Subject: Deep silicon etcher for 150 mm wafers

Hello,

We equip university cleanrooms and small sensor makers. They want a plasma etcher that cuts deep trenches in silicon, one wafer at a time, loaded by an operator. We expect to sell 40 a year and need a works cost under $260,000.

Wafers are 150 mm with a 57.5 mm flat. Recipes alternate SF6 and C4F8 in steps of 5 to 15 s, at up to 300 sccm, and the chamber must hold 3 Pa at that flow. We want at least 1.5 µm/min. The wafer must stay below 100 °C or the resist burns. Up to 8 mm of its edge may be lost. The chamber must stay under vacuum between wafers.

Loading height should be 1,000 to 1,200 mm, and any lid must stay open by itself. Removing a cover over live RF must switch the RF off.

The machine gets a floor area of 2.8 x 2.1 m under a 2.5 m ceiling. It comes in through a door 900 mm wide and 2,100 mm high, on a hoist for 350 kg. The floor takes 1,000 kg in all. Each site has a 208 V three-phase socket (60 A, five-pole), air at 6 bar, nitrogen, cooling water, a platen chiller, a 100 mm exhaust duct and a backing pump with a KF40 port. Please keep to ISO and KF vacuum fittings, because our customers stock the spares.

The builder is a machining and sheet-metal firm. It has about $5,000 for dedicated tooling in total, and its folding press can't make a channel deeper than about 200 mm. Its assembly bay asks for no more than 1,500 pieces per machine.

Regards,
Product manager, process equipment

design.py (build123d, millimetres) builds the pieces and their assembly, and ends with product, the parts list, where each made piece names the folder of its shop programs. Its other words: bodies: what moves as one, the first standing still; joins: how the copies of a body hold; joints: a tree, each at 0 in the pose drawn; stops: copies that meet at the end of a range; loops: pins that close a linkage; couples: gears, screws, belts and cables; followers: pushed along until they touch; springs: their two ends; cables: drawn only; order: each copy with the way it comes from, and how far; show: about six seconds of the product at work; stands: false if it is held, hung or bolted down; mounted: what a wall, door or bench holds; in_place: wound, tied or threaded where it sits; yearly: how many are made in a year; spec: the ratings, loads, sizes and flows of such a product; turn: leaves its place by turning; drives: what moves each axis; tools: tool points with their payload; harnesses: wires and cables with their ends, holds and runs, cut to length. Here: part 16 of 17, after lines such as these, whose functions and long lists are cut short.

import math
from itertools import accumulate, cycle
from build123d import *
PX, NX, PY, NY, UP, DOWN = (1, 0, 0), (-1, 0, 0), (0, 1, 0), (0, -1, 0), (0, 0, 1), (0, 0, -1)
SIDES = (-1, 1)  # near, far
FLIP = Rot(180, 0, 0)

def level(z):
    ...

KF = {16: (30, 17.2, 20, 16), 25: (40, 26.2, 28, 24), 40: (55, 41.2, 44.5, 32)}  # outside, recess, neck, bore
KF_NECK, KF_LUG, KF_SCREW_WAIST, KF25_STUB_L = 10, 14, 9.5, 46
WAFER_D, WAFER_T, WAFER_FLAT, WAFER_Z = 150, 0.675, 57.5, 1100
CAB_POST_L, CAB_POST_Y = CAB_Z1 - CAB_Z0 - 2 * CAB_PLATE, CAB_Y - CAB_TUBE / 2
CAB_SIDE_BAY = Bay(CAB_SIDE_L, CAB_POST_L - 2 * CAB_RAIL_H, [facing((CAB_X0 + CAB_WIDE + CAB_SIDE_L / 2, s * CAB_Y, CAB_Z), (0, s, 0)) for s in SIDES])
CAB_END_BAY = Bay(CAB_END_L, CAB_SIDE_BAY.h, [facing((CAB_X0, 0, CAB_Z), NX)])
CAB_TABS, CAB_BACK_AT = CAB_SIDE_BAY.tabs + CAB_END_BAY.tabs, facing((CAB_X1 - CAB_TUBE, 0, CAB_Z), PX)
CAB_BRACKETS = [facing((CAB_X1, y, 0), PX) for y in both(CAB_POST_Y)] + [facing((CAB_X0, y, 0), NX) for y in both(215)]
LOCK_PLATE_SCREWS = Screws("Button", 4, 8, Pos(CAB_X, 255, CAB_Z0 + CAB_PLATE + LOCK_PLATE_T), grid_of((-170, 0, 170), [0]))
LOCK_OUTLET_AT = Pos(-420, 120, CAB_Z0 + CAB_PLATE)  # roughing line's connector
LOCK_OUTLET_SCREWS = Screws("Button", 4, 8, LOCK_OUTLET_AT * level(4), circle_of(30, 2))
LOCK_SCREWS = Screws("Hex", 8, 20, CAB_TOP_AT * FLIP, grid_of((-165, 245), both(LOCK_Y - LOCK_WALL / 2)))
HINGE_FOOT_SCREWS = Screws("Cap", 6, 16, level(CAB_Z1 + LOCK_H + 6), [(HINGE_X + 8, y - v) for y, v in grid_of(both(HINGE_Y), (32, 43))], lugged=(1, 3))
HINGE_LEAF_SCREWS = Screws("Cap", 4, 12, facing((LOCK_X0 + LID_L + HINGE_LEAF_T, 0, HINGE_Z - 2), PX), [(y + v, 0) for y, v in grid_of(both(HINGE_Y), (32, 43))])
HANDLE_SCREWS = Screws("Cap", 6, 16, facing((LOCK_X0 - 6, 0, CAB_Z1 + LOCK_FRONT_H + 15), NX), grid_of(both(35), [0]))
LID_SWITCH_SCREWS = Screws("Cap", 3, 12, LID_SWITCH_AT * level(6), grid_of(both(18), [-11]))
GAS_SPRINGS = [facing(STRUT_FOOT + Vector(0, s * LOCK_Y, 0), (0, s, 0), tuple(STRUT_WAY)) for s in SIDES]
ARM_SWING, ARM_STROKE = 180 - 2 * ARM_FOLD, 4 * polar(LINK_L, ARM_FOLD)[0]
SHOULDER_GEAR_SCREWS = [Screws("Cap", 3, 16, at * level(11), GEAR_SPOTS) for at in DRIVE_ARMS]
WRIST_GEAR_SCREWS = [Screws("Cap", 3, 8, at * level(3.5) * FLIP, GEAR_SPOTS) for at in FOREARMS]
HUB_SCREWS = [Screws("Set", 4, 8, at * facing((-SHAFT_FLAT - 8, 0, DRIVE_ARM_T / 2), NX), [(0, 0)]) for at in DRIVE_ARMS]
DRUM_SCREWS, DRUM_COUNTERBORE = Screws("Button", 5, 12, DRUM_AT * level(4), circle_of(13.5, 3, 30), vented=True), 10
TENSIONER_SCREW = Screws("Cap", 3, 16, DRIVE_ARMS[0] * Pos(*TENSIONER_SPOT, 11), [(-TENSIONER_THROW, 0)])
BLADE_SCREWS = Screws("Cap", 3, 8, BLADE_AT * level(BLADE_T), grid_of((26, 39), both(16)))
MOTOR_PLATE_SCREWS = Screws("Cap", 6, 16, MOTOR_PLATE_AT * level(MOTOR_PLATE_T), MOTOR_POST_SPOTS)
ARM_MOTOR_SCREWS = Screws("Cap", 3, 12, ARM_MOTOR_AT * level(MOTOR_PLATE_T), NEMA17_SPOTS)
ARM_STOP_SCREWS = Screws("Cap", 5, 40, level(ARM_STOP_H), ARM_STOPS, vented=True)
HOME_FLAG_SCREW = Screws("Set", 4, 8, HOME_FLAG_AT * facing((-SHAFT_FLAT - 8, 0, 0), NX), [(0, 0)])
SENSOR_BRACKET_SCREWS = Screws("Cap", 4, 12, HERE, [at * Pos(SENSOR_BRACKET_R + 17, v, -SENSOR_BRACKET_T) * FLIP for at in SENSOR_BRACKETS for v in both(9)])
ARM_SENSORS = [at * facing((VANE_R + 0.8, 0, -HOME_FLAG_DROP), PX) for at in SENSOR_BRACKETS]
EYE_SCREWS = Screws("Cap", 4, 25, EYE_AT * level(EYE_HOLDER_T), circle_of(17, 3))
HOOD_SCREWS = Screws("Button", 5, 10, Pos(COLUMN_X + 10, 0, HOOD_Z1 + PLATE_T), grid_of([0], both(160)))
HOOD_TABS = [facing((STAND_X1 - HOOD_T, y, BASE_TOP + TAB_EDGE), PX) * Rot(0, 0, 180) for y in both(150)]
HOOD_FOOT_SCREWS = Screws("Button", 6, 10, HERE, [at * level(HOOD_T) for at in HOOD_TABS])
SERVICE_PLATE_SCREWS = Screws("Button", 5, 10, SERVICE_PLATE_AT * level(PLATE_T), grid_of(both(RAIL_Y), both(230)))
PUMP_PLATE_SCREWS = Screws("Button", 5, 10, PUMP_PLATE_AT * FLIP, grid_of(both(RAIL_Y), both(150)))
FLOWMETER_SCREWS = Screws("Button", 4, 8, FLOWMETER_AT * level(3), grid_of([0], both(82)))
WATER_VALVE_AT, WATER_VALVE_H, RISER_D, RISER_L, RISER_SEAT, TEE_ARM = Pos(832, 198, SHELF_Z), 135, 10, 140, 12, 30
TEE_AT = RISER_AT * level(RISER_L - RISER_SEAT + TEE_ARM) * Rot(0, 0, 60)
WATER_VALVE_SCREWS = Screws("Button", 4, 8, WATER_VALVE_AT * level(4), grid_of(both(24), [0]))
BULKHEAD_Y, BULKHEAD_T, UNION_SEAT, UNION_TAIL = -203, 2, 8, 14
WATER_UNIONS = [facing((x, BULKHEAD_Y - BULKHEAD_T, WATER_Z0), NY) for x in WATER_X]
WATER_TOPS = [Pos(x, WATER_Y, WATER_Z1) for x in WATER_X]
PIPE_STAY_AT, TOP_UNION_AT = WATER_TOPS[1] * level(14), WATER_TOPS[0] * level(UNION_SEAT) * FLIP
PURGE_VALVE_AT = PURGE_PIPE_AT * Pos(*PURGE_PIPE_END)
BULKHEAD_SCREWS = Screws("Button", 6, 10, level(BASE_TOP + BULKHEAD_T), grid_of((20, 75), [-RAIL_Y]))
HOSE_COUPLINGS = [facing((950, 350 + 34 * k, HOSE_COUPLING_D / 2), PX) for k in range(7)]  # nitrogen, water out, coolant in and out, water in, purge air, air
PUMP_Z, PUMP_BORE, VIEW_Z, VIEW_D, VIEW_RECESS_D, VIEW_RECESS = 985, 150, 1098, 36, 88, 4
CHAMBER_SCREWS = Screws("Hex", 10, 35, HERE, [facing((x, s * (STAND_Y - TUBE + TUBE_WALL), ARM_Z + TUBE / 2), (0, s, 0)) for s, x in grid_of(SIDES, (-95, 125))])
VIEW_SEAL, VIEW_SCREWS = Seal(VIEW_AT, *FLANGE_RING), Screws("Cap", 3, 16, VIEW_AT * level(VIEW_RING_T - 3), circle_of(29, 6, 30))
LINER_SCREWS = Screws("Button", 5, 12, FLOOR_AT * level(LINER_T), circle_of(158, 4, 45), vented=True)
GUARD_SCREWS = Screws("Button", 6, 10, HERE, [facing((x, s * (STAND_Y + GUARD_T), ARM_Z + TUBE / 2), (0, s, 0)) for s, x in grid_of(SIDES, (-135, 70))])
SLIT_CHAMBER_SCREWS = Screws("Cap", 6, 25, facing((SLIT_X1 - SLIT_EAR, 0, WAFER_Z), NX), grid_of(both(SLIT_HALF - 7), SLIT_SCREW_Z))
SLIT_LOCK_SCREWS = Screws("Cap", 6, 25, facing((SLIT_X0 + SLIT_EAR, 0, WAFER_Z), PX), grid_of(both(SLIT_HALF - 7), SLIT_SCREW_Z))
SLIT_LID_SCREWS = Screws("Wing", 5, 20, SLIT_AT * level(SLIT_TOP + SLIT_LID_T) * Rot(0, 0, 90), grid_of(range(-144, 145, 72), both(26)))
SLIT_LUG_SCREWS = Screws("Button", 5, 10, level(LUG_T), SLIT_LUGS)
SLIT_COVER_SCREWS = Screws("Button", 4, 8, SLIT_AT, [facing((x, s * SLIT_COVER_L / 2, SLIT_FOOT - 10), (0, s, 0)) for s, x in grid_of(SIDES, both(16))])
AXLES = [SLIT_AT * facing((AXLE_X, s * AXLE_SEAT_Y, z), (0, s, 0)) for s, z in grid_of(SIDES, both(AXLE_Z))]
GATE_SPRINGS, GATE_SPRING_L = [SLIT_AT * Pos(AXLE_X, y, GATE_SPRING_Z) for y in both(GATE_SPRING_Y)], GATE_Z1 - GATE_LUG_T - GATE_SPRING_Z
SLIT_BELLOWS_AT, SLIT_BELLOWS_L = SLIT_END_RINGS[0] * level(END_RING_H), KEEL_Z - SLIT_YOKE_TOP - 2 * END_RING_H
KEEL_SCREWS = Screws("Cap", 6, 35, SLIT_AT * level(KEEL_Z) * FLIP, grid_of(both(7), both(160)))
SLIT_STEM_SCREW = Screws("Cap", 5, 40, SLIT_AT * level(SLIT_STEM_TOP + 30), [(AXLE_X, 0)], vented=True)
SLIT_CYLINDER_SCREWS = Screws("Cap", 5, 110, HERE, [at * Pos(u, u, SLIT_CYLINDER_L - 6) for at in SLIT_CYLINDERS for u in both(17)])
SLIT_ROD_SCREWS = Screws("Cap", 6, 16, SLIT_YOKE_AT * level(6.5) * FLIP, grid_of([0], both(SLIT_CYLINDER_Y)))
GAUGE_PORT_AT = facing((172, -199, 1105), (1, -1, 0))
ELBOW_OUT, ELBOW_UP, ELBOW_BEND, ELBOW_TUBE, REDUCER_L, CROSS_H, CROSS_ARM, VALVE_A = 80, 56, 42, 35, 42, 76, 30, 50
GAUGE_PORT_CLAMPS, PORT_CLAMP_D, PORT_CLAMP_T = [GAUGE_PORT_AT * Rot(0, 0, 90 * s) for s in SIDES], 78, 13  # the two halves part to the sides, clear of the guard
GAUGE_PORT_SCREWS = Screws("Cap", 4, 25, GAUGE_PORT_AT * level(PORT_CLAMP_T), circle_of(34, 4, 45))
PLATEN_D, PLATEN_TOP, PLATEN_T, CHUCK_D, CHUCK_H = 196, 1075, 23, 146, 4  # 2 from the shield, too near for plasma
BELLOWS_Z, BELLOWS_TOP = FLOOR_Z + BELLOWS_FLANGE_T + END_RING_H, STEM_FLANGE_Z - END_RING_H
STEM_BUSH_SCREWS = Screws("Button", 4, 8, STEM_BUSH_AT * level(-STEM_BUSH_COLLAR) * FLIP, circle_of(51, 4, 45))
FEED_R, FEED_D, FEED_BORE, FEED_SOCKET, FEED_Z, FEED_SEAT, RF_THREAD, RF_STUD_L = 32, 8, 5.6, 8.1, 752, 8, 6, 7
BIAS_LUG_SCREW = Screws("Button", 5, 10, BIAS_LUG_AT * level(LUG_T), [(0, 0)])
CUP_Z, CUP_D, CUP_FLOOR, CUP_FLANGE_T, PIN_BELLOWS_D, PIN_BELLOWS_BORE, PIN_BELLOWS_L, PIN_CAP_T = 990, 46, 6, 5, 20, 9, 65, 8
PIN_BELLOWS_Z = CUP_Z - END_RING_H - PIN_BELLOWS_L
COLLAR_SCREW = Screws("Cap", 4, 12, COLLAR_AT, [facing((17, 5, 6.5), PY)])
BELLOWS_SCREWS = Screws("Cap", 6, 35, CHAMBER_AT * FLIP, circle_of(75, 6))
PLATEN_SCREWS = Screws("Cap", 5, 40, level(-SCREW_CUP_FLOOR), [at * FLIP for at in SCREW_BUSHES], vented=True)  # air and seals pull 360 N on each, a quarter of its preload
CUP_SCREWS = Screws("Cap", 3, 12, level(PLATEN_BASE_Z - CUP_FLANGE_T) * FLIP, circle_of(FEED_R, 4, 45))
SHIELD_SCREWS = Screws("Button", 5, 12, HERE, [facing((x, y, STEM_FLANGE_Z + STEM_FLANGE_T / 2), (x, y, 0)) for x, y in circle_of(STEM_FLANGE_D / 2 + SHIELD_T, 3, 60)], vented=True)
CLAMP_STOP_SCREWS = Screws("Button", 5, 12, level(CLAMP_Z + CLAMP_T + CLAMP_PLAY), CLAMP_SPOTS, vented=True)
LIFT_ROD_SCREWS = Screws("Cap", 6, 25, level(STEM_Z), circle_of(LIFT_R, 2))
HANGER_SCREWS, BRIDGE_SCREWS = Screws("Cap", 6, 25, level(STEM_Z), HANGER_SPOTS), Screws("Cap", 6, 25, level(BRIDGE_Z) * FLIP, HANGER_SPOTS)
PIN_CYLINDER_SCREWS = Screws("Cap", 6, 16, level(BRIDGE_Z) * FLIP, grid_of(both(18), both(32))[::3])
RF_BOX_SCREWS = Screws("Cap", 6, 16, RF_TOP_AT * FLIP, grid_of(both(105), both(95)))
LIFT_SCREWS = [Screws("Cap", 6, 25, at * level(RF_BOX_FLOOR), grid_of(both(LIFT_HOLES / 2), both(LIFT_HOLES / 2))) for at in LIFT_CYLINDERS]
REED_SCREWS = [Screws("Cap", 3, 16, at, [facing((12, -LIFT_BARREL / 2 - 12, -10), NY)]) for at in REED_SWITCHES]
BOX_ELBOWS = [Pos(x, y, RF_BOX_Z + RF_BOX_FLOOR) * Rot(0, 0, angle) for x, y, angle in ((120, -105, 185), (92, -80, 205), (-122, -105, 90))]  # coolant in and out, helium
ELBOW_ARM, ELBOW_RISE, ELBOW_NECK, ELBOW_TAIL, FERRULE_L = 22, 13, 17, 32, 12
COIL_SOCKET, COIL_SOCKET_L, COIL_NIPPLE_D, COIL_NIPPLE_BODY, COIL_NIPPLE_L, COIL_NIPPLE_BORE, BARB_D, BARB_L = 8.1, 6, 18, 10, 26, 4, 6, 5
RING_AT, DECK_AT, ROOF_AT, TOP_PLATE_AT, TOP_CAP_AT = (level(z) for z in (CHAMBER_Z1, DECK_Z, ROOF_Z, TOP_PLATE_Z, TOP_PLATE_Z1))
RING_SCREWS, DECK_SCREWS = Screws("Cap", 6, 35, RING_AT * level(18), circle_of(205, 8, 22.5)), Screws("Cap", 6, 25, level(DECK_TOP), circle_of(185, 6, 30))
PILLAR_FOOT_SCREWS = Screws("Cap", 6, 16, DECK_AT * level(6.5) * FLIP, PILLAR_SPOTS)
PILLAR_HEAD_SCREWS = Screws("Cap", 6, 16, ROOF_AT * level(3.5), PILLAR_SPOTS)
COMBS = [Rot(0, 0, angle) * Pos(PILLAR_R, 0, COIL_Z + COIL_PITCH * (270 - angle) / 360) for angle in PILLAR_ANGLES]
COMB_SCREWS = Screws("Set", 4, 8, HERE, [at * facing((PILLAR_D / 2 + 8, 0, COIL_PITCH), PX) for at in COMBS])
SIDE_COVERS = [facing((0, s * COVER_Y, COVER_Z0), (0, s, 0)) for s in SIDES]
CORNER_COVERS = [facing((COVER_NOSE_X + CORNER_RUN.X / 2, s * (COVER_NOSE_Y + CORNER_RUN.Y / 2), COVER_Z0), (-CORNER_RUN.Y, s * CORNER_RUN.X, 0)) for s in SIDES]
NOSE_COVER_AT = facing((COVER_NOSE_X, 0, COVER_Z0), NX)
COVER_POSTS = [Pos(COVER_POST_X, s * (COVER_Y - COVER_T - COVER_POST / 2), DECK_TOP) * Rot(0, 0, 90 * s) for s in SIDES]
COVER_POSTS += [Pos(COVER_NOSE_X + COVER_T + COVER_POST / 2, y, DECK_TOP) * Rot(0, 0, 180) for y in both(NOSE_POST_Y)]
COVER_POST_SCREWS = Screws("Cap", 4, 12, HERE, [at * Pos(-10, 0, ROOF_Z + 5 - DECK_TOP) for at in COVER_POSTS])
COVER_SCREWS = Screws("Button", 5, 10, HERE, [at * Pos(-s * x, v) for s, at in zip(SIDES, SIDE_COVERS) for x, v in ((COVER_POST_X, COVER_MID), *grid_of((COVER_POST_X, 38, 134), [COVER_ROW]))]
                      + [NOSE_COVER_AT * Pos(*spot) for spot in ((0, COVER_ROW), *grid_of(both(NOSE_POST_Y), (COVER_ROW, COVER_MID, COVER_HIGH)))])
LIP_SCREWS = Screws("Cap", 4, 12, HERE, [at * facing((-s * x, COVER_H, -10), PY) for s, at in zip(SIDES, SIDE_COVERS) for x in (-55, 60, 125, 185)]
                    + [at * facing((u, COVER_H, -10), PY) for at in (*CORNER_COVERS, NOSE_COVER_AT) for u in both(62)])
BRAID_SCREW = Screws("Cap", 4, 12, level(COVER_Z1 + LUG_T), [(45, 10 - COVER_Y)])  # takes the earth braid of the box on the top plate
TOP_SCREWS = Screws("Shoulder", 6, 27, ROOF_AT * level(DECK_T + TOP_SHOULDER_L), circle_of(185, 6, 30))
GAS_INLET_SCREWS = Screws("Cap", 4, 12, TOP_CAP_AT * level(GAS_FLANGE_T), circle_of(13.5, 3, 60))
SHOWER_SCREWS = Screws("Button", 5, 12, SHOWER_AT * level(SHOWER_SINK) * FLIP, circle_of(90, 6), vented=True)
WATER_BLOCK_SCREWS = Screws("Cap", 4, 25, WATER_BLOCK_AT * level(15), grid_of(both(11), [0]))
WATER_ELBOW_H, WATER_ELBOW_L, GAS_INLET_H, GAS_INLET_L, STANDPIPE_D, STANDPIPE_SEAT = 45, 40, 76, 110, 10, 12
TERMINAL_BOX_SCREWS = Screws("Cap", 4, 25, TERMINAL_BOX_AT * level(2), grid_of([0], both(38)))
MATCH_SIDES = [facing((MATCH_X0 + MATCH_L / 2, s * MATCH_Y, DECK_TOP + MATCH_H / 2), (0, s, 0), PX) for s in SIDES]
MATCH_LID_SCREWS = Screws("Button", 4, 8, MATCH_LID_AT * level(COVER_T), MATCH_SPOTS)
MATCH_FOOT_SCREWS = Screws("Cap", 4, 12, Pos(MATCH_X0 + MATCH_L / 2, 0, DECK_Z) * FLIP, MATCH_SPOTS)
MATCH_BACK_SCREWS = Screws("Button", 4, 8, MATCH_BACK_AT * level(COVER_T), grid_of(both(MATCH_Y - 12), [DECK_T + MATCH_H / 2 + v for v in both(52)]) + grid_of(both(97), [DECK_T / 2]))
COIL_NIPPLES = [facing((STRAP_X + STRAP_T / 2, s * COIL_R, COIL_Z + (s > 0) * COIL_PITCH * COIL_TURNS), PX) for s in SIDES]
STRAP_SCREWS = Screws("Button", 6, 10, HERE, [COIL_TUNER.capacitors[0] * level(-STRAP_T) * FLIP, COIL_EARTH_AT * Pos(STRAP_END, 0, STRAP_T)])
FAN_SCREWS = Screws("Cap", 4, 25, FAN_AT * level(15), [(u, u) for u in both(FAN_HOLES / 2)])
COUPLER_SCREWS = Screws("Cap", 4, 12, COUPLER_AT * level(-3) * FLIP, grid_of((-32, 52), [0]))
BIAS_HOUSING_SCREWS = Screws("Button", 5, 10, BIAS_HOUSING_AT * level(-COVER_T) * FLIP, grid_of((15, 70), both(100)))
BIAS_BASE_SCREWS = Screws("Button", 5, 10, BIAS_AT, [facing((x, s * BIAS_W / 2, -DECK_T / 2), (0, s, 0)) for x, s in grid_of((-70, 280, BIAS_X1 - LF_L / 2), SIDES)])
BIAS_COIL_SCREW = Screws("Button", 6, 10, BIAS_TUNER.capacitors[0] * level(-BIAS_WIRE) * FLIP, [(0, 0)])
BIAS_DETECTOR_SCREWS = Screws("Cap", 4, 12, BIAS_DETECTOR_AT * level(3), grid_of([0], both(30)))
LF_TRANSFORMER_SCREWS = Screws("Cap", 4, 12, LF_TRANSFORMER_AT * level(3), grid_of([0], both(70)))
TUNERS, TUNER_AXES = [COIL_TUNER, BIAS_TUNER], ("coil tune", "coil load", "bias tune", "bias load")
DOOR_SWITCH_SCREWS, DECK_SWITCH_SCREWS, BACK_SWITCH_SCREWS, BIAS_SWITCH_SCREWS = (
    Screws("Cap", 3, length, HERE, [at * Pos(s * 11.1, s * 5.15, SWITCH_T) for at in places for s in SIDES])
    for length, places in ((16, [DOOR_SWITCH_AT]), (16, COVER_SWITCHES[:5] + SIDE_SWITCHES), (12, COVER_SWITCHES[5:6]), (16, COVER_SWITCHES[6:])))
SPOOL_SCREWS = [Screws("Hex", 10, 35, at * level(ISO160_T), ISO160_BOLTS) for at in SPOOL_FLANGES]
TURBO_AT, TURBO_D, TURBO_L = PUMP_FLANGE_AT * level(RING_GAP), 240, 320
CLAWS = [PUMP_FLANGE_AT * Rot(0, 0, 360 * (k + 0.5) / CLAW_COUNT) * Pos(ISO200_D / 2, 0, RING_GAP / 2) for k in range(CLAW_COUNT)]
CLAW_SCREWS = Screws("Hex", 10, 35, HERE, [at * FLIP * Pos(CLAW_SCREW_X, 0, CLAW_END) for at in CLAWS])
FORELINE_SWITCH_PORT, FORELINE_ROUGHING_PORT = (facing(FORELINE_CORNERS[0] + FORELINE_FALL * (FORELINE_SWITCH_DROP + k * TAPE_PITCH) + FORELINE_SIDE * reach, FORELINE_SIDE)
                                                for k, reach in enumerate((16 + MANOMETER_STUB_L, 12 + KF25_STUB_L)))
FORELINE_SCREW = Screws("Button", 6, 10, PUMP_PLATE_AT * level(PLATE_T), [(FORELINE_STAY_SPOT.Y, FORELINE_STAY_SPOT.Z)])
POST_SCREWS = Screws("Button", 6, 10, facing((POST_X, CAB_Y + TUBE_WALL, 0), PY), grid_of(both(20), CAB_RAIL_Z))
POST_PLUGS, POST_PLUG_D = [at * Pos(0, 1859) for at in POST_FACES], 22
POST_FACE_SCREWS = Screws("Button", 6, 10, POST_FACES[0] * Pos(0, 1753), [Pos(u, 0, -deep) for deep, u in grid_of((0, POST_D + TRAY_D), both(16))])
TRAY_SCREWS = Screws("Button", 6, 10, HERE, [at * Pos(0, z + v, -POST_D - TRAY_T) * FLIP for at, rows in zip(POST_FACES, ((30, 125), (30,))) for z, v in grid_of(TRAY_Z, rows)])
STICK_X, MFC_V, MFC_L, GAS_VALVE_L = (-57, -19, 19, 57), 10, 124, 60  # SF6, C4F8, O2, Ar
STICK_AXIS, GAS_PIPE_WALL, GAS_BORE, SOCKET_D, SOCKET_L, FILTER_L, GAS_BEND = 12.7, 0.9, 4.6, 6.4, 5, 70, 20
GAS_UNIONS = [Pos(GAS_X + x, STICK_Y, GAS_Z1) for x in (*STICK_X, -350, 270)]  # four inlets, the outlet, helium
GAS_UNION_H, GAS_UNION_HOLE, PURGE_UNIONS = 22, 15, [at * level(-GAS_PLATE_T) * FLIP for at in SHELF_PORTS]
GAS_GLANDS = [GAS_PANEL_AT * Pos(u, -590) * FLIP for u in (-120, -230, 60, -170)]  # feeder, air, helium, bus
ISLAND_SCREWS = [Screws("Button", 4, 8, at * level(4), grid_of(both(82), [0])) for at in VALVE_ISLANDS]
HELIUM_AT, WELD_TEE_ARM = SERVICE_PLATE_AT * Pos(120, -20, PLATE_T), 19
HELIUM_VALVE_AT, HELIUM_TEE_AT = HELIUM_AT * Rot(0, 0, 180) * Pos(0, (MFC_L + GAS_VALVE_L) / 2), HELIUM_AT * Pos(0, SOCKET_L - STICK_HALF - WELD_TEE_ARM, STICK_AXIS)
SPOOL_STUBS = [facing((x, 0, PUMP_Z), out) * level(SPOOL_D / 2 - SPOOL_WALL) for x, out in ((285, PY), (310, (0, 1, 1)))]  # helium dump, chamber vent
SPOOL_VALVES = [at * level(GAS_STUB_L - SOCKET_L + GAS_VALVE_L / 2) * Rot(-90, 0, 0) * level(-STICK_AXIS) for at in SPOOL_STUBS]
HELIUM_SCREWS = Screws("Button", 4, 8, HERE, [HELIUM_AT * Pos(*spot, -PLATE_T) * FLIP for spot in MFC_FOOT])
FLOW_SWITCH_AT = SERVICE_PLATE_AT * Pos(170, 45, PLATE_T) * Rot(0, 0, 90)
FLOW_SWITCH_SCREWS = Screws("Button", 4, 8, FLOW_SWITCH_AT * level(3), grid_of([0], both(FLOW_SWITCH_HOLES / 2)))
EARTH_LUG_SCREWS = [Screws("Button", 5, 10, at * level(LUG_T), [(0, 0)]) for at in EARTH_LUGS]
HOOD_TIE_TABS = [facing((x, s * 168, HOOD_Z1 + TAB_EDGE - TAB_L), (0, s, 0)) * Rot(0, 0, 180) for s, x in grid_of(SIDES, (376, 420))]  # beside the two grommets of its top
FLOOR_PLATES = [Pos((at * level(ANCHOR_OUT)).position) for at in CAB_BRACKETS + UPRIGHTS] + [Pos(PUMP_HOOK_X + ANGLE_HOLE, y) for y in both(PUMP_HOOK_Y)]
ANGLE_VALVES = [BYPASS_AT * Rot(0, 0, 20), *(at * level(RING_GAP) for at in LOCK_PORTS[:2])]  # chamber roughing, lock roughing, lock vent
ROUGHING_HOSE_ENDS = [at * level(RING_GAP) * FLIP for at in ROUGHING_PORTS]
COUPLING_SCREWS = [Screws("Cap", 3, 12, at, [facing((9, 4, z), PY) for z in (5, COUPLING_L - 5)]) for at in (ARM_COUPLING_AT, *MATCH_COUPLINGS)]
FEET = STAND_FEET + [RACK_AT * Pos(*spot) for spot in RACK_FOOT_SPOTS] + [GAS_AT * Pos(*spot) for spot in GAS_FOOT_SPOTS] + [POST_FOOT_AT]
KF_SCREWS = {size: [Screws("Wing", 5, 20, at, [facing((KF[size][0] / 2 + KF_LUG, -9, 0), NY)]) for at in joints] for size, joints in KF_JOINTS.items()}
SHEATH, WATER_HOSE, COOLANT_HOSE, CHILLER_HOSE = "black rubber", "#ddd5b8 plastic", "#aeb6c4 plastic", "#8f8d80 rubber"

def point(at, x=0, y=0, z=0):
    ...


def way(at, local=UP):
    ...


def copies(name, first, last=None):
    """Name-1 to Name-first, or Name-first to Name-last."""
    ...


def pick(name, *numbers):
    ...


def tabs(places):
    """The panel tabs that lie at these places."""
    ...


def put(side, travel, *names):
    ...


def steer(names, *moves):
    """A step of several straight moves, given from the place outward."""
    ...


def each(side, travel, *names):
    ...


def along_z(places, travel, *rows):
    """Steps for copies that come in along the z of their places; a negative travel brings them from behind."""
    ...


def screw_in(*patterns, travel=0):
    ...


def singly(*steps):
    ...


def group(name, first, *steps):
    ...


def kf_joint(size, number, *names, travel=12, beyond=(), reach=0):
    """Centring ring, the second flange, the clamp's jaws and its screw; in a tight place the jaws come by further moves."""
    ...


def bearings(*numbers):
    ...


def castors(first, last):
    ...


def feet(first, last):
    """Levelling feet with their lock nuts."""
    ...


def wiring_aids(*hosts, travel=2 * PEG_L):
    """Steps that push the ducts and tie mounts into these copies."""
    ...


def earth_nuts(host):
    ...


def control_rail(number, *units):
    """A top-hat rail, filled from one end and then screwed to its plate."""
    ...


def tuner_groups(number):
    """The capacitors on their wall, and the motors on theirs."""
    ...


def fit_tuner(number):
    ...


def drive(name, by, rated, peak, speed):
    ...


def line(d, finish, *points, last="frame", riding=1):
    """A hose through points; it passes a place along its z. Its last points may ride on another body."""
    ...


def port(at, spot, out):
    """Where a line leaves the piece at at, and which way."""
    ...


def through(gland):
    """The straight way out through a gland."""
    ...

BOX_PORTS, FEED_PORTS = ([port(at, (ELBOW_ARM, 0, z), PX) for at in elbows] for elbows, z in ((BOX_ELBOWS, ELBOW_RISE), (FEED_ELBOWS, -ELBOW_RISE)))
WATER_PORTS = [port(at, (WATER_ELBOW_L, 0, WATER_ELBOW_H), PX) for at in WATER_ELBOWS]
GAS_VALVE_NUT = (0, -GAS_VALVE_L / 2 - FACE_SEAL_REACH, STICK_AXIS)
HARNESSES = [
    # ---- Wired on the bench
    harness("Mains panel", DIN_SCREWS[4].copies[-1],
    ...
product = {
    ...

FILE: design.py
    "springs": [
        *({"copy": f"Gate spring-{k}", "from": ["gate carrier", point(at)], "to": ["slit gate", point(at, z=GATE_SPRING_L)]} for k, at in enumerate(GATE_SPRINGS, 1)),
        {"copy": "Slit bellows-1", "from": ["gate carrier", point(SLIT_BELLOWS_AT)], "to": ["frame", point(SLIT_BELLOWS_AT, z=SLIT_BELLOWS_L)]},
        {"copy": "Lift bellows-1", "from": ["frame", [0, 0, BELLOWS_Z]], "to": ["platen", [0, 0, BELLOWS_TOP]]},
        {"copy": "Pin bellows-1", "from": ["pins", [0, 0, PIN_BELLOWS_Z]], "to": ["platen", [0, 0, PIN_BELLOWS_Z + PIN_BELLOWS_L]]},
    ],
    "drives": [
        drive("arm", ["Gear motor case-1", "Gear motor shaft-1"], 3, 4, 45),  # the drive is set to 1.2 A, which the gears and the stops bear in a stall
        drive("slit", ["Slit cylinder-1", "Slit cylinder rod-1"], 830, 830, 60),  # two cylinders; less springs and friction the ramps make 1550 N of it on the seal, which needs 1100, and check valves hold it if the air fails
        drive("lift", ["Lift cylinder-1", "Lift rod-1"], 1650, 1650, 40),  # two cylinders of two pistons each; they pull down against 840 N of air pressure on the bellows
        drive("pin lift", ["Pin cylinder-1", "Pin cylinder rod-1"], 90, 120, 30),  # its exhaust is throttled both ways
        drive("throttle", ["Throttle body-1", "Throttle gate-1"], 400, 500, 40),
        *(drive(name, [f"Gear motor case-{k}", f"Gear motor shaft-{k}"], 2, 4, 180) for k, name in enumerate(TUNER_AXES, 2)),  # at the board's 1.2 A
        drive("turbo", ["Turbo case-1", "Turbo rotor-1"], 0.2, 0.4, 36000 * 6),
    ],
    "tools": [{"on": "Blade-1", "at": [-ARM_STROKE, 0, WAFER_Z], "payload_kg": 0.1}, {"on": "Platen-1", "at": [0, 0, PLATEN_TOP], "payload_kg": 2}],
    "stands": False,  # it is anchored to the floor, and the purge panel's uprights to the partition too; the rack stands on its own feet, and tips at 17 degrees
    "mounted": copies("Floor plate", len(FLOOR_PLATES)) + copies("Levelling foot", len(FEET)),  # the plates are fixed to the floor, but the feet only stand on it
    "harnesses": HARNESSES,
    # Vacuum, gas, coolant and water lines
    # The chamber is roughed through its angle valve and the metal hose into the foreline, with the throttle and the backing valve shut.
    "cables": [
        # Roughing hose, welded to its two flanges
        line(28, "stainless", ROUGHING_HOSE_ENDS[0] * level(-KF25_STUB_L) * FLIP, (366, -203, 1292), (367, -207, 1195), (410, -262, 1065), (540, -252, 925), (522, -272, 800), (520, -272, 560), (575, -207, 395),
             ROUGHING_HOSE_ENDS[1] * level(-KF25_STUB_L) * FLIP),
        # Lock cabinet
        line(28, "stainless", port(ANGLE_VALVES[1], (VALVE_A, 0, VALVE_A), PX), (-560, 95, 880), (-500, 60, 720), (-420, 90, 520), LOCK_OUTLET_AT * level(35)),
        # Gas
        line(13, "stainless", GAS_UNIONS[4] * level(GAS_UNION_H), (615, 905, 1585), (590, 790, 1635), (550, 575, 1560), (545, 330, 1425), (534, 115, 1432), (450, 15, 1455), (330, -20, 1495), (200, -5, 1510),
             port(TOP_CAP_AT, (GAS_INLET_L, 0, GAS_INLET_H), PX)),
        line(6, "stainless", GAS_UNIONS[5] * level(-UNION_TAIL) * FLIP, (1260, 930, 900), (1200, 870, 280), (1075, 890, 165), *through(GAS_GLANDS[2]), (990, 1095, 115),
             (640, 1105, 10), (490, 950, 10), (440, 420, 5), (360, 280, 5), (355, 160, 100), (505, 170, 455), (410, 140, 565), (325, 124, 585), port(HELIUM_AT, (0, MFC_L / 2, STICK_AXIS), PY)),
        line(7, SHEATH, port(HELIUM_TEE_AT, (0, -WELD_TEE_ARM, 0), NY), (278, 115, 235), (200, 60, 175), (60, -60, 190), (-70, -110, 210), (-120, -110, 270), (-130, -105, 380),
             BOX_ELBOWS[2] * level(-ELBOW_TAIL) * FLIP),
        line(6, "stainless", HELIUM_TEE_AT * level(WELD_TEE_ARM), (410, 170, 420), (410, 200, 700), (395, 198, 843), (310, 270, 915), port(SPOOL_VALVES[0], GAS_VALVE_NUT, NY)),  # helium dump
        # Nitrogen purge of the turbo pump
        line(6, "stainless", port(PURGE_VALVE_AT, (11, 0, 15), PX), (890, 210, 1150), (952, 145, 1085), (927, 95, 1008), TURBO_AT * Pos(85, 0, TURBO_L)),
        # Platen coolant, to and from the chiller, and the loops in the RF box that let the platen rise: coolant in, coolant out, helium
        line(12, CHILLER_HOSE, BOX_ELBOWS[0] * level(-ELBOW_TAIL) * FLIP, (135, -110, 500), (165, -125, 400), (180, -135, 255), (220, -80, 70), (300, 95, 15), (355, 300, 14),
             (575, 410, 6), HOSE_COUPLINGS[2] * FLIP),
        line(12, CHILLER_HOSE, BOX_ELBOWS[1] * level(-ELBOW_TAIL) * FLIP, (107, -85, 500), (135, -100, 400), (155, -110, 255), (195, -55, 65), (270, 125, 15), (330, 325, 35),
             (535, 435, 6), HOSE_COUPLINGS[3] * FLIP),
        line(FEED_D, COOLANT_HOSE, BOX_PORTS[0], (-12, -120, 649), (-76, -93, 651), (-116, 20, 642), (-53, 97, 640), (110, 83, 655), (133, 35, 680), (101, -28, 720),
             FEED_PORTS[0], last="platen", riding=4),
        line(FEED_D, COOLANT_HOSE, BOX_PORTS[1], (-30, -100, 655), (-105, -5, 670), (-55, 100, 685), (65, 105, 680), (132, -15, 668), (56, -110, 656), (-114, -85, 668), (-133, -36, 690),
             (-99, 27, 724), FEED_PORTS[2], last="platen", riding=4),
        line(FEED_D, COOLANT_HOSE, BOX_PORTS[2], (-105, 35, 655), (-35, 98, 645), (80, 80, 650), (116, -30, 665), (18, -122, 665), (-127, -40, 640), (-64, 115, 669), (-2, 119, 702),
             (35, 81, 728), FEED_PORTS[1], last="platen", riding=4),
        line(10, WATER_HOSE, port(FLOW_SWITCH_AT, (-45, 0, 18), NX), (305, 160, 300), (360, 175, 100), (385, 275, 29), (625, 475, 18), HOSE_COUPLINGS[4] * FLIP),
        line(10, WATER_HOSE, port(FLOW_SWITCH_AT, (45, 0, 18), PX), (356, 165, 716), (477, 92, 740), (504, -90, 610), (375, 5, 320), (265, 35, 200), (175, -15, 155),
             WATER_UNIONS[0] * level(-UNION_TAIL) * FLIP),
        line(10, WATER_HOSE, WATER_PORTS[0], (115, -170, 1495), (165, -260, 1450), (200, -320, 1375), (225, -340, 1245), (195, -325, 1135), (150, -289, 1055), WATER_TOPS[1] * level(58)),
        line(10, WATER_HOSE, WATER_PORTS[1], (130, -150, 1502), (178, -250, 1458), (225, -315, 1385), (240, -340, 1285), (215, -355, 1155), (158, -324, 1073),
             (110, -285, 1000), TOP_UNION_AT * level(-UNION_TAIL) * FLIP),
        line(8, WATER_HOSE, WATER_UNIONS[1] * level(-UNION_TAIL) * FLIP, (160, -95, 185), (320, 95, 195), (440, 195, 500), (420, 190, 843), (500, 150, 1090), (520, 125, 1205), (505, 80, 1320),
             (400, -50, 1345), (290, -120, 1295), COIL_NIPPLES[0] * level(COIL_NIPPLE_L)),
        line(8, WATER_HOSE, COIL_NIPPLES[1] * level(COIL_NIPPLE_L), (250, 150, 1355), (330, 135, 1365), (500, 130, 1335), (545, 125, 1205), (540, 200, 1080), (560, 340, 800), (645, 410, 330),
             (765, 440, 315), (860, 445, 480), (835, 390, 695), (835, 310, 785), port(WATER_VALVE_AT, (0, 38, 16), PY)),
        line(8, WATER_HOSE, port(WATER_VALVE_AT, (0, -38, 16), NY), (854, 78, 836), point(TURBO_AT, 50, -52, TURBO_L + 10)),
        line(10, WATER_HOSE, point(TURBO_AT, -57, -45, TURBO_L + 8), (865, -165, 975), (795, -204, 1070), (732, -135, 1142), (720, 0, 1140), (753, 85, 1099), port(TEE_AT, (-TEE_ARM, 0, 0), NX)),
        line(10, WATER_HOSE, port(TEE_AT, (TEE_ARM, 0, 0), PX), (910, 315, 1020), (950, 360, 885), (930, 410, 705), (905, 435, 550), (885, 445, 405), (805, 415, 145),
             (865, 390, 44), HOSE_COUPLINGS[1] * FLIP),
    ],
    "order": [
        # Process stand
        {"put": ["Base rail-1"]},
        *each(UP, 60, pick("Corner block", 1, 3), copies("Cross rail", 2), pick("Corner block", 2, 4), "Base rail-2", copies("Column", 2)),
        put(PX, 60, "Column tie-1", copies("Gusset", 3, 4)), *each(NX, 80, copies("Stand arm", 2), pick("Gusset", 1, 2, 9, 10), copies("Tube cap", 3, 4)),
        put(UP, 55, copies("Tube cap", 2), copies("Crush tube", 2), tabs(HOOD_TABS)), put(DOWN, 20, copies("Castor pad", 4)), castors(5, 8), *feet(1, 4), put(DOWN, 45, copies("Nut M12", 19, 20)),
        *each(UP, 160, copies("Anchor stud", 2), copies("Nut M12", 17, 18)),
        *(group(name.lower(), f"{name}-1", *earth_nuts(f"{name}-1"), *wiring_aids(f"{name}-1")) for name in ("Service plate", "Lock control plate", "Purge plate")),
        put(PX, 20, "@service plate"), *screw_in(SERVICE_PLATE_SCREWS), *control_rail(2, "Remote IO-1", "Terminal row-2", "Terminal row-8", "Heater relay-1"),
        *screw_in(EARTH_LUG_SCREWS[1], EARTH_LUG_SCREWS[4]), put(PX, 10, copies("Hood grommet", 3, 5)),
        put(PX, 20, "Valve island-1", "Helium controller-1", "Flow switch-1"), *screw_in(ISLAND_SCREWS[0], HELIUM_SCREWS, FLOW_SWITCH_SCREWS),
        group("helium valve", "Gas valve-9", put(DOWN, 10, "Helium tee-1")), put(DOWN, 15, "@helium valve"),
        group("hood", "Hood-1", put(UP, 10, "Hood top-1"), put(DOWN, 10, tabs(HOOD_TIE_TABS)), put(NY, 10, copies("Clinch nut", 4)), put(UP, 10, copies("Hood grommet", 2))),

        put(PX, 300, "@hood"), *screw_in(HOOD_SCREWS, HOOD_FOOT_SCREWS), *wiring_aids("Base rail-1", "Base rail-2"),
        # Chamber and lower electrode
        put(UP, 60, "Chamber-1"), *screw_in(CHAMBER_SCREWS, travel=70), put(DOWN, 105, copies("Heater", 4)),
        group("spider", "Pin spider-1", put(DOWN, 10, "Pin spindle-1")),
        group("pin seal", "Pin cup-1", *each(DOWN, 20, "Pin end ring-1", "Pin bellows-1", "Pin end ring-2", "Pin cap-1")),
        group("pin lifter", "@pin seal", *each(UP, 180, "Spindle bush-1", "@spider")),
        group("platen", "Platen base-1", put(UP, 20, "Platen-1"), put(DOWN, 20, copies("Feed tube", 3))),
        group("stem", "Stem flange-1", *each(DOWN, 230, "Stem-1", "Lift end ring-2", "Lift bellows-1", "Lift end ring-1", "Bellows flange-1", "Stem bush-1"),
              *screw_in(STEM_BUSH_SCREWS), *each(DOWN, 230, "Lift yoke-1", "Bellows seal-1"), put(UP, 10, "Insulator seal-1")),
        group("electrode", "@platen", *each(UP, 20, "Lip seal-1", "Cover ring-1"), put(DOWN, 20, "Flange seal-3", "Insulator seal-2", "RF rod-1"),
              put(DOWN, 320, "@pin lifter"), *screw_in(CUP_SCREWS), *each(DOWN, 280, "Insulator-1", "@stem"), *singly(put(DOWN, 40, copies("Screw bush", 6))), *singly(*screw_in(PLATEN_SCREWS, travel=58)),
              put(UP, 120, "Shield-1"), *screw_in(SHIELD_SCREWS), *each(DOWN, 300, "Push rod-1", "Rod collar-1"), *screw_in(COLLAR_SCREW),
              *each(DOWN, 330, "Stem liner-1", "Feed spacer-1", copies("Hanger", 2)), *screw_in(HANGER_SCREWS)),
        put(UP, 760, "@electrode"), *screw_in(BELLOWS_SCREWS), put(UP, 190, copies("Lift pin", 3)),
        put(UP, 290, "Liner-1"), *screw_in(LINER_SCREWS), put(UP, 300, copies("Clamp post", 3)), put(UP, 30, "Clamp ring-1"), *screw_in(CLAMP_STOP_SCREWS),
        group("RF box", "RF box wall-1", *wiring_aids("RF box wall-1"), put(DOWN, 20, "RF box floor-1"), put(UP, 20, "RF box top-1"), put(PX, 20, "RF box side-1"), put(NY, 20, "RF box frame-1"),
              *wiring_aids("RF box side-1"), put(DOWN, 10, "Cable bush-3"), steer("RF bush-1", (0, -30, 0), (0, 0, 50), (0, -260, 0)),
              *(steer(f"Bulkhead elbow-{k}", (0, 0, 60), (-at.position.X / 2, 0, 0), (0, -100, 0)) for k, at in enumerate(BOX_ELBOWS, 1)),
              put(DOWN, 30, copies("Union nut", 4, 6)), steer("Cover switch-11", (0, 10, 0), (0, 0, -40), (0, -80, 0)), *(steer(name, (0, 0, -30), (0, -80, 0)) for name in DOOR_SWITCH_SCREWS.copies)),
        put(DOWN, 455, "@RF box"), *screw_in(RF_BOX_SCREWS, travel=60),
        *(steer(name, (0, 0, -40), (60, 0, 0), (0, -220, 0)) for name in pick("Tube elbow", 3, 2, 1)),
        *(steer(name, (0, 0, -60), (-45, 0, 0), (0, -220, 0)) for name in BIAS_LUG_SCREW.copies),
        put(DOWN, 160, copies("Lift cylinder", 2), copies("Lift rod", 2)), *singly(*screw_in(LIFT_ROD_SCREWS, travel=40)),
        *(steer(name, (0, 0, 55), (0, -180, 0)) for screws in LIFT_SCREWS for name in screws.copies),
        group("pin drive", "Pin bridge-1", put(UP, 250, "Pin cylinder-1", "Pin cylinder rod-1"), *screw_in(PIN_CYLINDER_SCREWS), put(NY, 30, copies("Pin throttle", 2))),
        steer("@pin drive", (0, 0, -75), (0, -130, 0)), *screw_in(BRIDGE_SCREWS),
        put(NY, 30, copies("Reed switch", 2)), put(PY, 30, "Reed switch-3"), *screw_in(*REED_SCREWS),
        *tuner_groups(2),
        group("bias match", "Bias base-1", *wiring_aids("Bias base-1"), *fit_tuner(2),
              put(NY, 35, "RF relay-1", "LF transformer-1", copies("Cover switch", 7, 8)), put(NX, 40, "Bias coil-1"), put(PY, 20, "Bias detector-1", "Gland-15"),
              *screw_in(BIAS_COIL_SCREW, BIAS_DETECTOR_SCREWS, LF_TRANSFORMER_SCREWS, BIAS_SWITCH_SCREWS)),
        put(PY, 30, "Bias housing-1"), *screw_in(BIAS_HOUSING_SCREWS, travel=130), put(PY, 130, "@bias match"), steer("LF cover-1", (0, -90, 0), (-300, 0, 0)), *screw_in(BIAS_BASE_SCREWS),
        *each(NY, 20, "Flange seal-1", "Viewport glass-1", "Flange seal-2", "Viewport filter-1", "Viewport ring-1", "Near guard-1"), put(PY, 40, "Far guard-1"), *screw_in(VIEW_SCREWS, GUARD_SCREWS),
        put(UP, 20, "Bulkhead plate-1"), *screw_in(BULKHEAD_SCREWS), *each(NY, 20, ["Blow-out tee-1", "Water union-1"], copies("Water pipe", 2)), put(PY, 20, copies("Union nut", 2)),
        group("water coupling", "Quick coupling-1", *each(DOWN, 30, "Pipe stay-1", "Union nut-3")), *each(UP, 20, "Water union-2", "@water coupling", "Union nut-7"),
        # Pump line
        group("spool", "Spool tube-1", put(NX, 20, "Spool flange-1"), put(PX, 20, "Spool flange-2"), put(NY, 20, "Manometer port-1"), put(PY, 20, "KF25 stub-2"),
              *along_z(SPOOL_STUBS, 20, copies("Gas stub", 5, 6)), *along_z(SPOOL_STUBS, 20, copies("Gas valve", 10, 11))),
        *each(PX, 20, "ISO160 ring-1", "@spool", "ISO160 ring-2"), *(put(PX, 70 if k else 38, name) for k, name in enumerate(SPOOL_SCREWS[0].copies)),
        steer(["Throttle body-1", "Throttle gate-1"], (2.5, 0, 0), (0, 0, 700)), *singly(*screw_in(SPOOL_SCREWS[1])),
        group("adapter", "Pump adapter-1", put(NX, 20, "Spool flange-3")),
        *each(PX, 40, copies("Adapter stud", 8), "ISO160 ring-3", "@adapter", "ISO200 ring-1"), *singly(put(PX, 12, copies("Nut M10", 8))), *kf_joint(16, 3, "Manometer-1"),
        *kf_joint(25, 8, "Wide-range gauge-2"),
        # Plasma source and matching network
        *each(UP, 30, "Chamber seal-1", "Source ring-1", "Ceramic seal-1"),
        *tuner_groups(1),
        group("antenna", "Coil-1", *each(PX, 20, ["Feed strap-1", "Coil earth strap-1"], copies("Coil nipple", 2))),
        group("coil", "@antenna", *(put(way(at, PX), 20, f"Coil comb-{k}") for k, at in enumerate(COMBS, 1))),
        group("source", "Source deck-1", *wiring_aids("Source deck-1"), *fit_tuner(1), *each(UP, 20, copies("Source pillar", 3), "Fan-1", copies("Cover switch", 5), copies("Cover switch", 9, 10)),
              put(DOWN, 20, "RF coupler-1", "Gland-16"), *singly(*screw_in(PILLAR_FOOT_SCREWS, DECK_SWITCH_SCREWS, FAN_SCREWS, COUPLER_SCREWS))),
        put(UP, 150, "@source"), *screw_in(DECK_SCREWS, RING_SCREWS, travel=55), put(UP, 210, "@coil"), *screw_in(COMB_SCREWS, STRAP_SCREWS),
        group("match back", "Match back-1", put(NX, 15, "Cover switch-6"), *screw_in(BACK_SWITCH_SCREWS)),
        *each(UP, 210, "Ceramic cylinder-1", copies("Cover post", len(COVER_POSTS)), "Source roof-1"), *along_z(MATCH_SIDES, 40, copies("Match side", 2)), put(UP, 20, "Match lid-1"), put(PX, 20, "@match back"),
        *screw_in(PILLAR_HEAD_SCREWS, COVER_POST_SCREWS, MATCH_FOOT_SCREWS, MATCH_LID_SCREWS, MATCH_BACK_SCREWS),
        *along_z([*SIDE_COVERS, *CORNER_COVERS, NOSE_COVER_AT], 70, ["Near cover-1", "Far cover-1", *copies("Corner cover", 2), "Nose cover-1"]), *screw_in(COVER_SCREWS, LIP_SCREWS, BRAID_SCREW),
        group("top plate", "Top plate-1", put(UP, 10, "Waterway lid-1"), put(DOWN, 10, "Ceramic seal-2", "Showerhead-1"), *screw_in(SHOWER_SCREWS)),
        group("water block", "Water block-1", put(DOWN, 10, copies("Port seal", 3, 4))),
        *each(UP, 40, "RF gasket-1", "@top plate", copies("Top spring", 6)), *screw_in(TOP_SCREWS), *each(UP, 20, "Top cap-1", "@water block", "Terminal box-1"), *screw_in(WATER_BLOCK_SCREWS, TERMINAL_BOX_SCREWS),
        *each(UP, 30, "Port seal-5", "Gas inlet-1", copies("Stud coupling", 2), copies("Water elbow", 2)), *screw_in(GAS_INLET_SCREWS),
        # Gauge stack and slit valve
        group("gauges", "Gauge cross-1", *kf_joint(16, 1, "Pressure switch-1"), *kf_joint(16, 2, "Chamber gauge-1")),
        group("gauge stack", "Gauge elbow-1", *kf_joint(40, 1, "Reducer-1"), *kf_joint(25, 1, "@gauges"), *kf_joint(25, 2, "Angle valve body-1", "Angle valve actuator-1"), *kf_joint(25, 6, "KF25 stub-3")),
        *each(way(GAUGE_PORT_AT), 20, "KF40 ring-8", "@gauge stack"),
        steer("Gauge port clamp-1", [KF[40][0] * v for v in way(GAUGE_PORT_CLAMPS[0], PY)], (60, 0, 0), (0, -300, 0)),  # past the elbow, over the manometer
        put(way(GAUGE_PORT_CLAMPS[1], PY), KF[40][0], "Gauge port clamp-2"), *singly(*screw_in(GAUGE_PORT_SCREWS)),
        group("gate plate", "Slit gate-1", put(PX, 10, "Gate seal-1"), *along_z(AXLES, 15, copies("Ramp roller", 4))),
        group("gate", "Gate carrier-1", put(UP, 35, copies("Gate spring", 2)), put(PX, 20, "@gate plate"), *along_z(AXLES, 10, copies("Gate roller", 4)),
              *along_z(AXLES, 75, copies("Gate axle", 4))),
        group("slit stem", "Slit yoke-1", put(UP, 15, "Slit stem-1"), *each(UP, 220, "Slit end ring-1", "Slit bellows-1", "Slit end ring-2", "Slit keel-1", "Slit bush-1")),
        group("slit lid", "Slit lid-1", put(DOWN, 10, copies("Gate pad", 2)), *screw_in(SLIT_LUG_SCREWS)),
        group("slit cover", "Slit cover-1", put(PX, 10, "Slit cover back-1"), put(UP, 230, "Cable bush-2"), steer(copies("Speed valve", 2), (0, 15, 0), (0, 0, 80)),
              put(NY, 10, copies("Panel nut M12x1", 2, 3))),
        group("slit valve", "Slit housing-1", put(UP, 100, "@gate"), *each(DOWN, 110, "Slit room seal-2", "@slit stem"), *screw_in(KEEL_SCREWS), *screw_in(SLIT_STEM_SCREW, travel=95),
              put(NX, 60, copies("Slit cylinder", 2), copies("Slit cylinder rod", 2)), *screw_in(SLIT_CYLINDER_SCREWS, SLIT_ROD_SCREWS, travel=135),
              *each(UP, 20, "Slit room seal-1", "@slit lid"), put(DOWN, 150, "@slit cover"), *screw_in(SLIT_LID_SCREWS, SLIT_COVER_SCREWS)),
        *each(NX, 20, "Slit seal-1", "@slit valve"), *singly(*screw_in(SLIT_CHAMBER_SCREWS)),
        # Transfer arm
        *(group(f"drive arm {k}", f"Drive arm-{k}", *each(UP, 20, bearings(2 * k + 1), f"Bearing spacer-{k}", bearings(2 * k + 2)), put(DOWN, 15, f"Arm gear-{k}"),
                *screw_in(SHOULDER_GEAR_SCREWS[k - 1])) for k in (1, 2)),
        *(group(f"forearm {k}", f"Forearm-{k}", put(UP, 15, f"Arm gear-{k + 2}"), *screw_in(WRIST_GEAR_SCREWS[k - 1])) for k in (1, 2)),
        group("tensioner", "Band eccentric-1", put(DOWN, 10, bearings(11))),
        group("frog leg", "Wrist-1", *each(DOWN, 30, bearings(7, 9), bearings(8, 10)), put(UP, 30, copies("Pivot pin", 2)),
              *each(DOWN, 30, copies("Bearing washer", 3, 4), "@forearm 1", "@forearm 2", copies("Bearing washer", 2), "@drive arm 1", "Elbow drum-1", "@drive arm 2", "Pivot pin-3",
                    "Idler shaft-1", "@tensioner"), *screw_in(HUB_SCREWS[1], TENSIONER_SCREW)),
        # Load lock
        group("arm motor", "Motor plate-1", put(DOWN, 30, "Gear motor case-1", "Gear motor shaft-1"), *screw_in(ARM_MOTOR_SCREWS)),
        group("lid", "Lock lid-1", *each(UP, 20, "Window seal-1", "Window cushion-1", "Lid window-1", "Window cord-1"), put(NY, 10, "Lid magnet-1"), put(NX, 20, "Lid handle-1"), *screw_in(HANDLE_SCREWS)),
        *(group(f"arm sensor {k}", f"Sensor bracket-{k}", *each(way(at), 50, f"Position sensor-{k}", f"Sensor nut-{2 * k}"), put(way(at, DOWN), 25, f"Sensor nut-{2 * k - 1}")) for k,
          at in enumerate(ARM_SENSORS, 1)),
        group("lock", "Lock body-1", put(DOWN, 10, copies("Lock port", 3), "Flange seal-4"), put(DOWN, 60, "Feedthrough housing-1", "Feedthrough shaft-1"),
              put(DOWN, 40, "Home flag-1"), *screw_in(HOME_FLAG_SCREW), *each(DOWN, 40, copies("Motor post", 4), "Arm coupling-1", "@arm motor"), *screw_in(MOTOR_PLATE_SCREWS, COUPLING_SCREWS[0]),
              *along_z(ARM_SENSORS, 20, ["@arm sensor 1", "@arm sensor 2"]), *screw_in(SENSOR_BRACKET_SCREWS),
              *each(DOWN, 20, "Port seal-1", "Sensor window-1", "Port seal-2", "Sensor holder-1"), *screw_in(EYE_SCREWS), *each(DOWN, 60, "Wafer sensor-1", "Panel nut M12x1-1"),
              put(UP, 120, copies("Arm stop", 2)), *screw_in(ARM_STOP_SCREWS),
              *each(UP, 120, bearings(1), bearings(2), "Fixed drum-1"), *screw_in(DRUM_SCREWS),
              {"put": ["Band-1"], "in_place": "opened"},  # the slack, endless loop is only spread over the drum's rim
              put(UP, 120, "@frog leg"), *screw_in(HUB_SCREWS[0]),
              put(UP, 100, "Blade-1"), *screw_in(BLADE_SCREWS),
              put(PX, 10, "Slit seal-2"), *each(UP, 100, "Wafer-1", "Lid seal-1", "@lid", copies("Lid hinge foot", 2)), *each(PY, 40, copies("Lid hinge leaf", 2), copies("Hinge pin", 2)),
              *screw_in(HINGE_FOOT_SCREWS, HINGE_LEAF_SCREWS),
              *along_z(GAS_SPRINGS, 15, copies("Gas spring tube", 2), copies("Gas spring rod", 2), copies("Ball stud", 2), copies("Ball stud", 3, 4)), put(NY, 10, "Lid switch-1"),
              *screw_in(LID_SWITCH_SCREWS)),
        group("front panel", "Cabinet front panel-1", put(NX, 20, "Stop button-2"), put(PX, 20, "Stop contacts-2")),
        group("cabinet", "Cabinet floor-1", *each(UP, 40, "@lock control plate", "Roughing outlet-1"), *screw_in(LOCK_PLATE_SCREWS, LOCK_OUTLET_SCREWS),
              *each(UP, 30, copies("Cabinet side rail", 2) + copies("Cabinet end rail", 2), copies("Wide post", 2) + copies("Narrow post", 2)),
              put(UP, 30, copies("Cabinet side rail", 3, 4), copies("Cabinet end rail", 3, 4)), put(UP, CAB_POST_L, "Cabinet back panel-1"), put(UP, 30, "Cabinet top-1"),
              *along_z(CAB_TABS, 25, tabs(CAB_TABS)), put(DOWN, 10, copies("Castor spacer", 4)), castors(1, 4), put(DOWN, 10, "Cable bush-1"), *along_z(CAB_BRACKETS, 20, copies("Rivet nut", 4)),
              *control_rail(3, "Remote IO-2", "Stepper drive-1", "Terminal row-3"), *screw_in(EARTH_LUG_SCREWS[2]), *wiring_aids("Cabinet top-1", "Cabinet back panel-1", travel=100),
              put(NY, 20, "Valve island-2"), *screw_in(ISLAND_SCREWS[1]), put(UP, 220, "@lock"), *screw_in(LOCK_SCREWS, travel=120),
              *kf_joint(25, 5, "Wide-range gauge-1", reach=44, beyond=[(0, 0, -250), (0, -400, 0)]), *kf_joint(25, 3, "Angle valve body-2", "Angle valve actuator-2"),
              group("vent filter", "KF25 stub-5", put(PX, 25, "Gas filter-5")), group("vent valve", "Angle valve body-3", put(DOWN, 12, "Angle valve actuator-3"), *kf_joint(25, 9, "@vent filter")),
              *kf_joint(25, 4, "@vent valve"),
              put(NX, 70, "@front panel"), *screw_in(CAB_END_BAY.screws), *each(PY, 20, "Cabinet side panel-2", CAB_SIDE_BAY.screws.copies[2:])),
        put(NX, 100, "@cabinet"), *singly(*screw_in(SLIT_LOCK_SCREWS)),
        # Operator stand
        group("far post", "Operator post-2", put(DOWN, 10, "Foot boss-9"), *feet(17, 17)),
        group("operator stand", "Operator post-1", *each(PY, 20, copies("Post shelf", 2), "@far post"), *along_z(POST_PLUGS, 10, copies("Post plug", 2)), *screw_in(POST_FACE_SCREWS, TRAY_SCREWS)),
        put(PY, 20, "@operator stand"), *screw_in(POST_SCREWS, travel=55), put(UP, 160, "Monitor-1", "Keyboard-1", "Printer-1"), *wiring_aids("Operator post-2"),
        # Pump stand and pump
        group("foreline", "Foreline-1", put(PX, 10, copies("Foreline flange", 2), "Foreline stay-1"), put(way(FORELINE_SWITCH_PORT), 15, "Manometer port-2", "KF25 stub-1"),
              *kf_joint(16, 4, "Pressure switch-2"), *kf_joint(25, 7, "KF25 stub-4", reach=23)),
        group("pump plate", "Pump plate-1", *earth_nuts("Pump plate-1"), *wiring_aids("Pump plate-1"), *screw_in(EARTH_LUG_SCREWS[5]),
              put(NX, 60, "@foreline"), *screw_in(FORELINE_SCREW), *kf_joint(40, 4, "Foreline elbow-1"), *kf_joint(40, 3, "Backing valve-1"), put(UP, 8, "KF40 ring-5"),
              *kf_joint(40, 6, "Foreline elbow-2"), *kf_joint(40, 7, "Foreline bellows-2"), put(PX, 20, "Flowmeter-1"), *screw_in(FLOWMETER_SCREWS)),
        group("pump", ["Turbo case-1", "Turbo rotor-1"], *kf_joint(40, 2, "Foreline bellows-1")),
        group("purge pipe", "Gas union-7", put(UP, 10, "Purge pipe-1")),

        group("pump stand", "Pump rail-1", *each(UP, 60, pick("Corner block", 5, 7), copies("Cross rail", 3, 4), pick("Corner block", 6, 8), "Pump rail-2", copies("Pump leg", 2)),
              put(NX, 80, copies("Gusset", 5, 6)), put(PX, 80, copies("Gusset", 7, 8)), put(UP, 700, "@pump plate"), *screw_in(PUMP_PLATE_SCREWS),
              *each(UP, 60, copies("Pump rail", 3, 4), copies("Corner block", 9, 12), copies("Cross rail", 5, 6), "Pump shelf-1"),
              put(DOWN, 20, copies("Castor pad", 5, 8)), castors(9, 12), *feet(5, 8), put(UP, 20, copies("Rivet nut", 5, 6)), *wiring_aids("Pump shelf-1", "Pump leg-2"),
              put(UP, 30, copies("Cradle stud", 4), "Gas union-8"), put(DOWN, 80, copies("Nut M12", 4)), *each(UP, 190, copies("Nut M12", 5, 8), copies("Nut M12", 9, 12), copies("Pump saddle", 2)),
              *each(UP, 350, "@pump", copies("Pump strap", 2), copies("Nut M12", 13, 16)), *kf_joint(40, 5, "Backing valve-1", beyond=[(0, 0, -23), (200, 0, 0)])[2:4],
              steer(KF_SCREWS[40][4].copies, (0, -70, 0), (0, 0, -160), (200, 0, 0)),
              put(UP, 20, "Water valve-1"), *screw_in(WATER_VALVE_SCREWS), *each(UP, 30, "Water tee-1", "@purge pipe", "Purge valve-1"), steer("Gas union nut-7", (0, 0, -70), (150, 0, 0)),
              steer("Gas union nut-8", (0, 0, -22), (0, -170, 0), (0, 0, -50), (200, 0, 0)),
              steer("Flowmeter pipe-1", (12, 0, 0), (0, 0, -50), (200, 0, 0)), steer("Flowmeter pipe-2", (0, -130, 0), (0, 0, -50), (200, 0, 0)), {"put": ["Heating tape-1"], "in_place": "wound"}),
        put(PX, 100, "@pump stand"),
        *(steer(f"{kind} claw-{k}", (4 * s, 0, 0), [10 * v for v in way(at, PX)]) for k, at in enumerate(CLAWS, 1) for s, kind in zip(SIDES, ("Plain", "Tapped"))),
        *(steer(name, (-CLAW_SCREWS.length - 2, 0, 0), [(30 if at.position.Z > PUMP_Z else 5) * v for v in way(at, PX)]) for name, at in zip(CLAW_SCREWS.copies, CLAWS)),
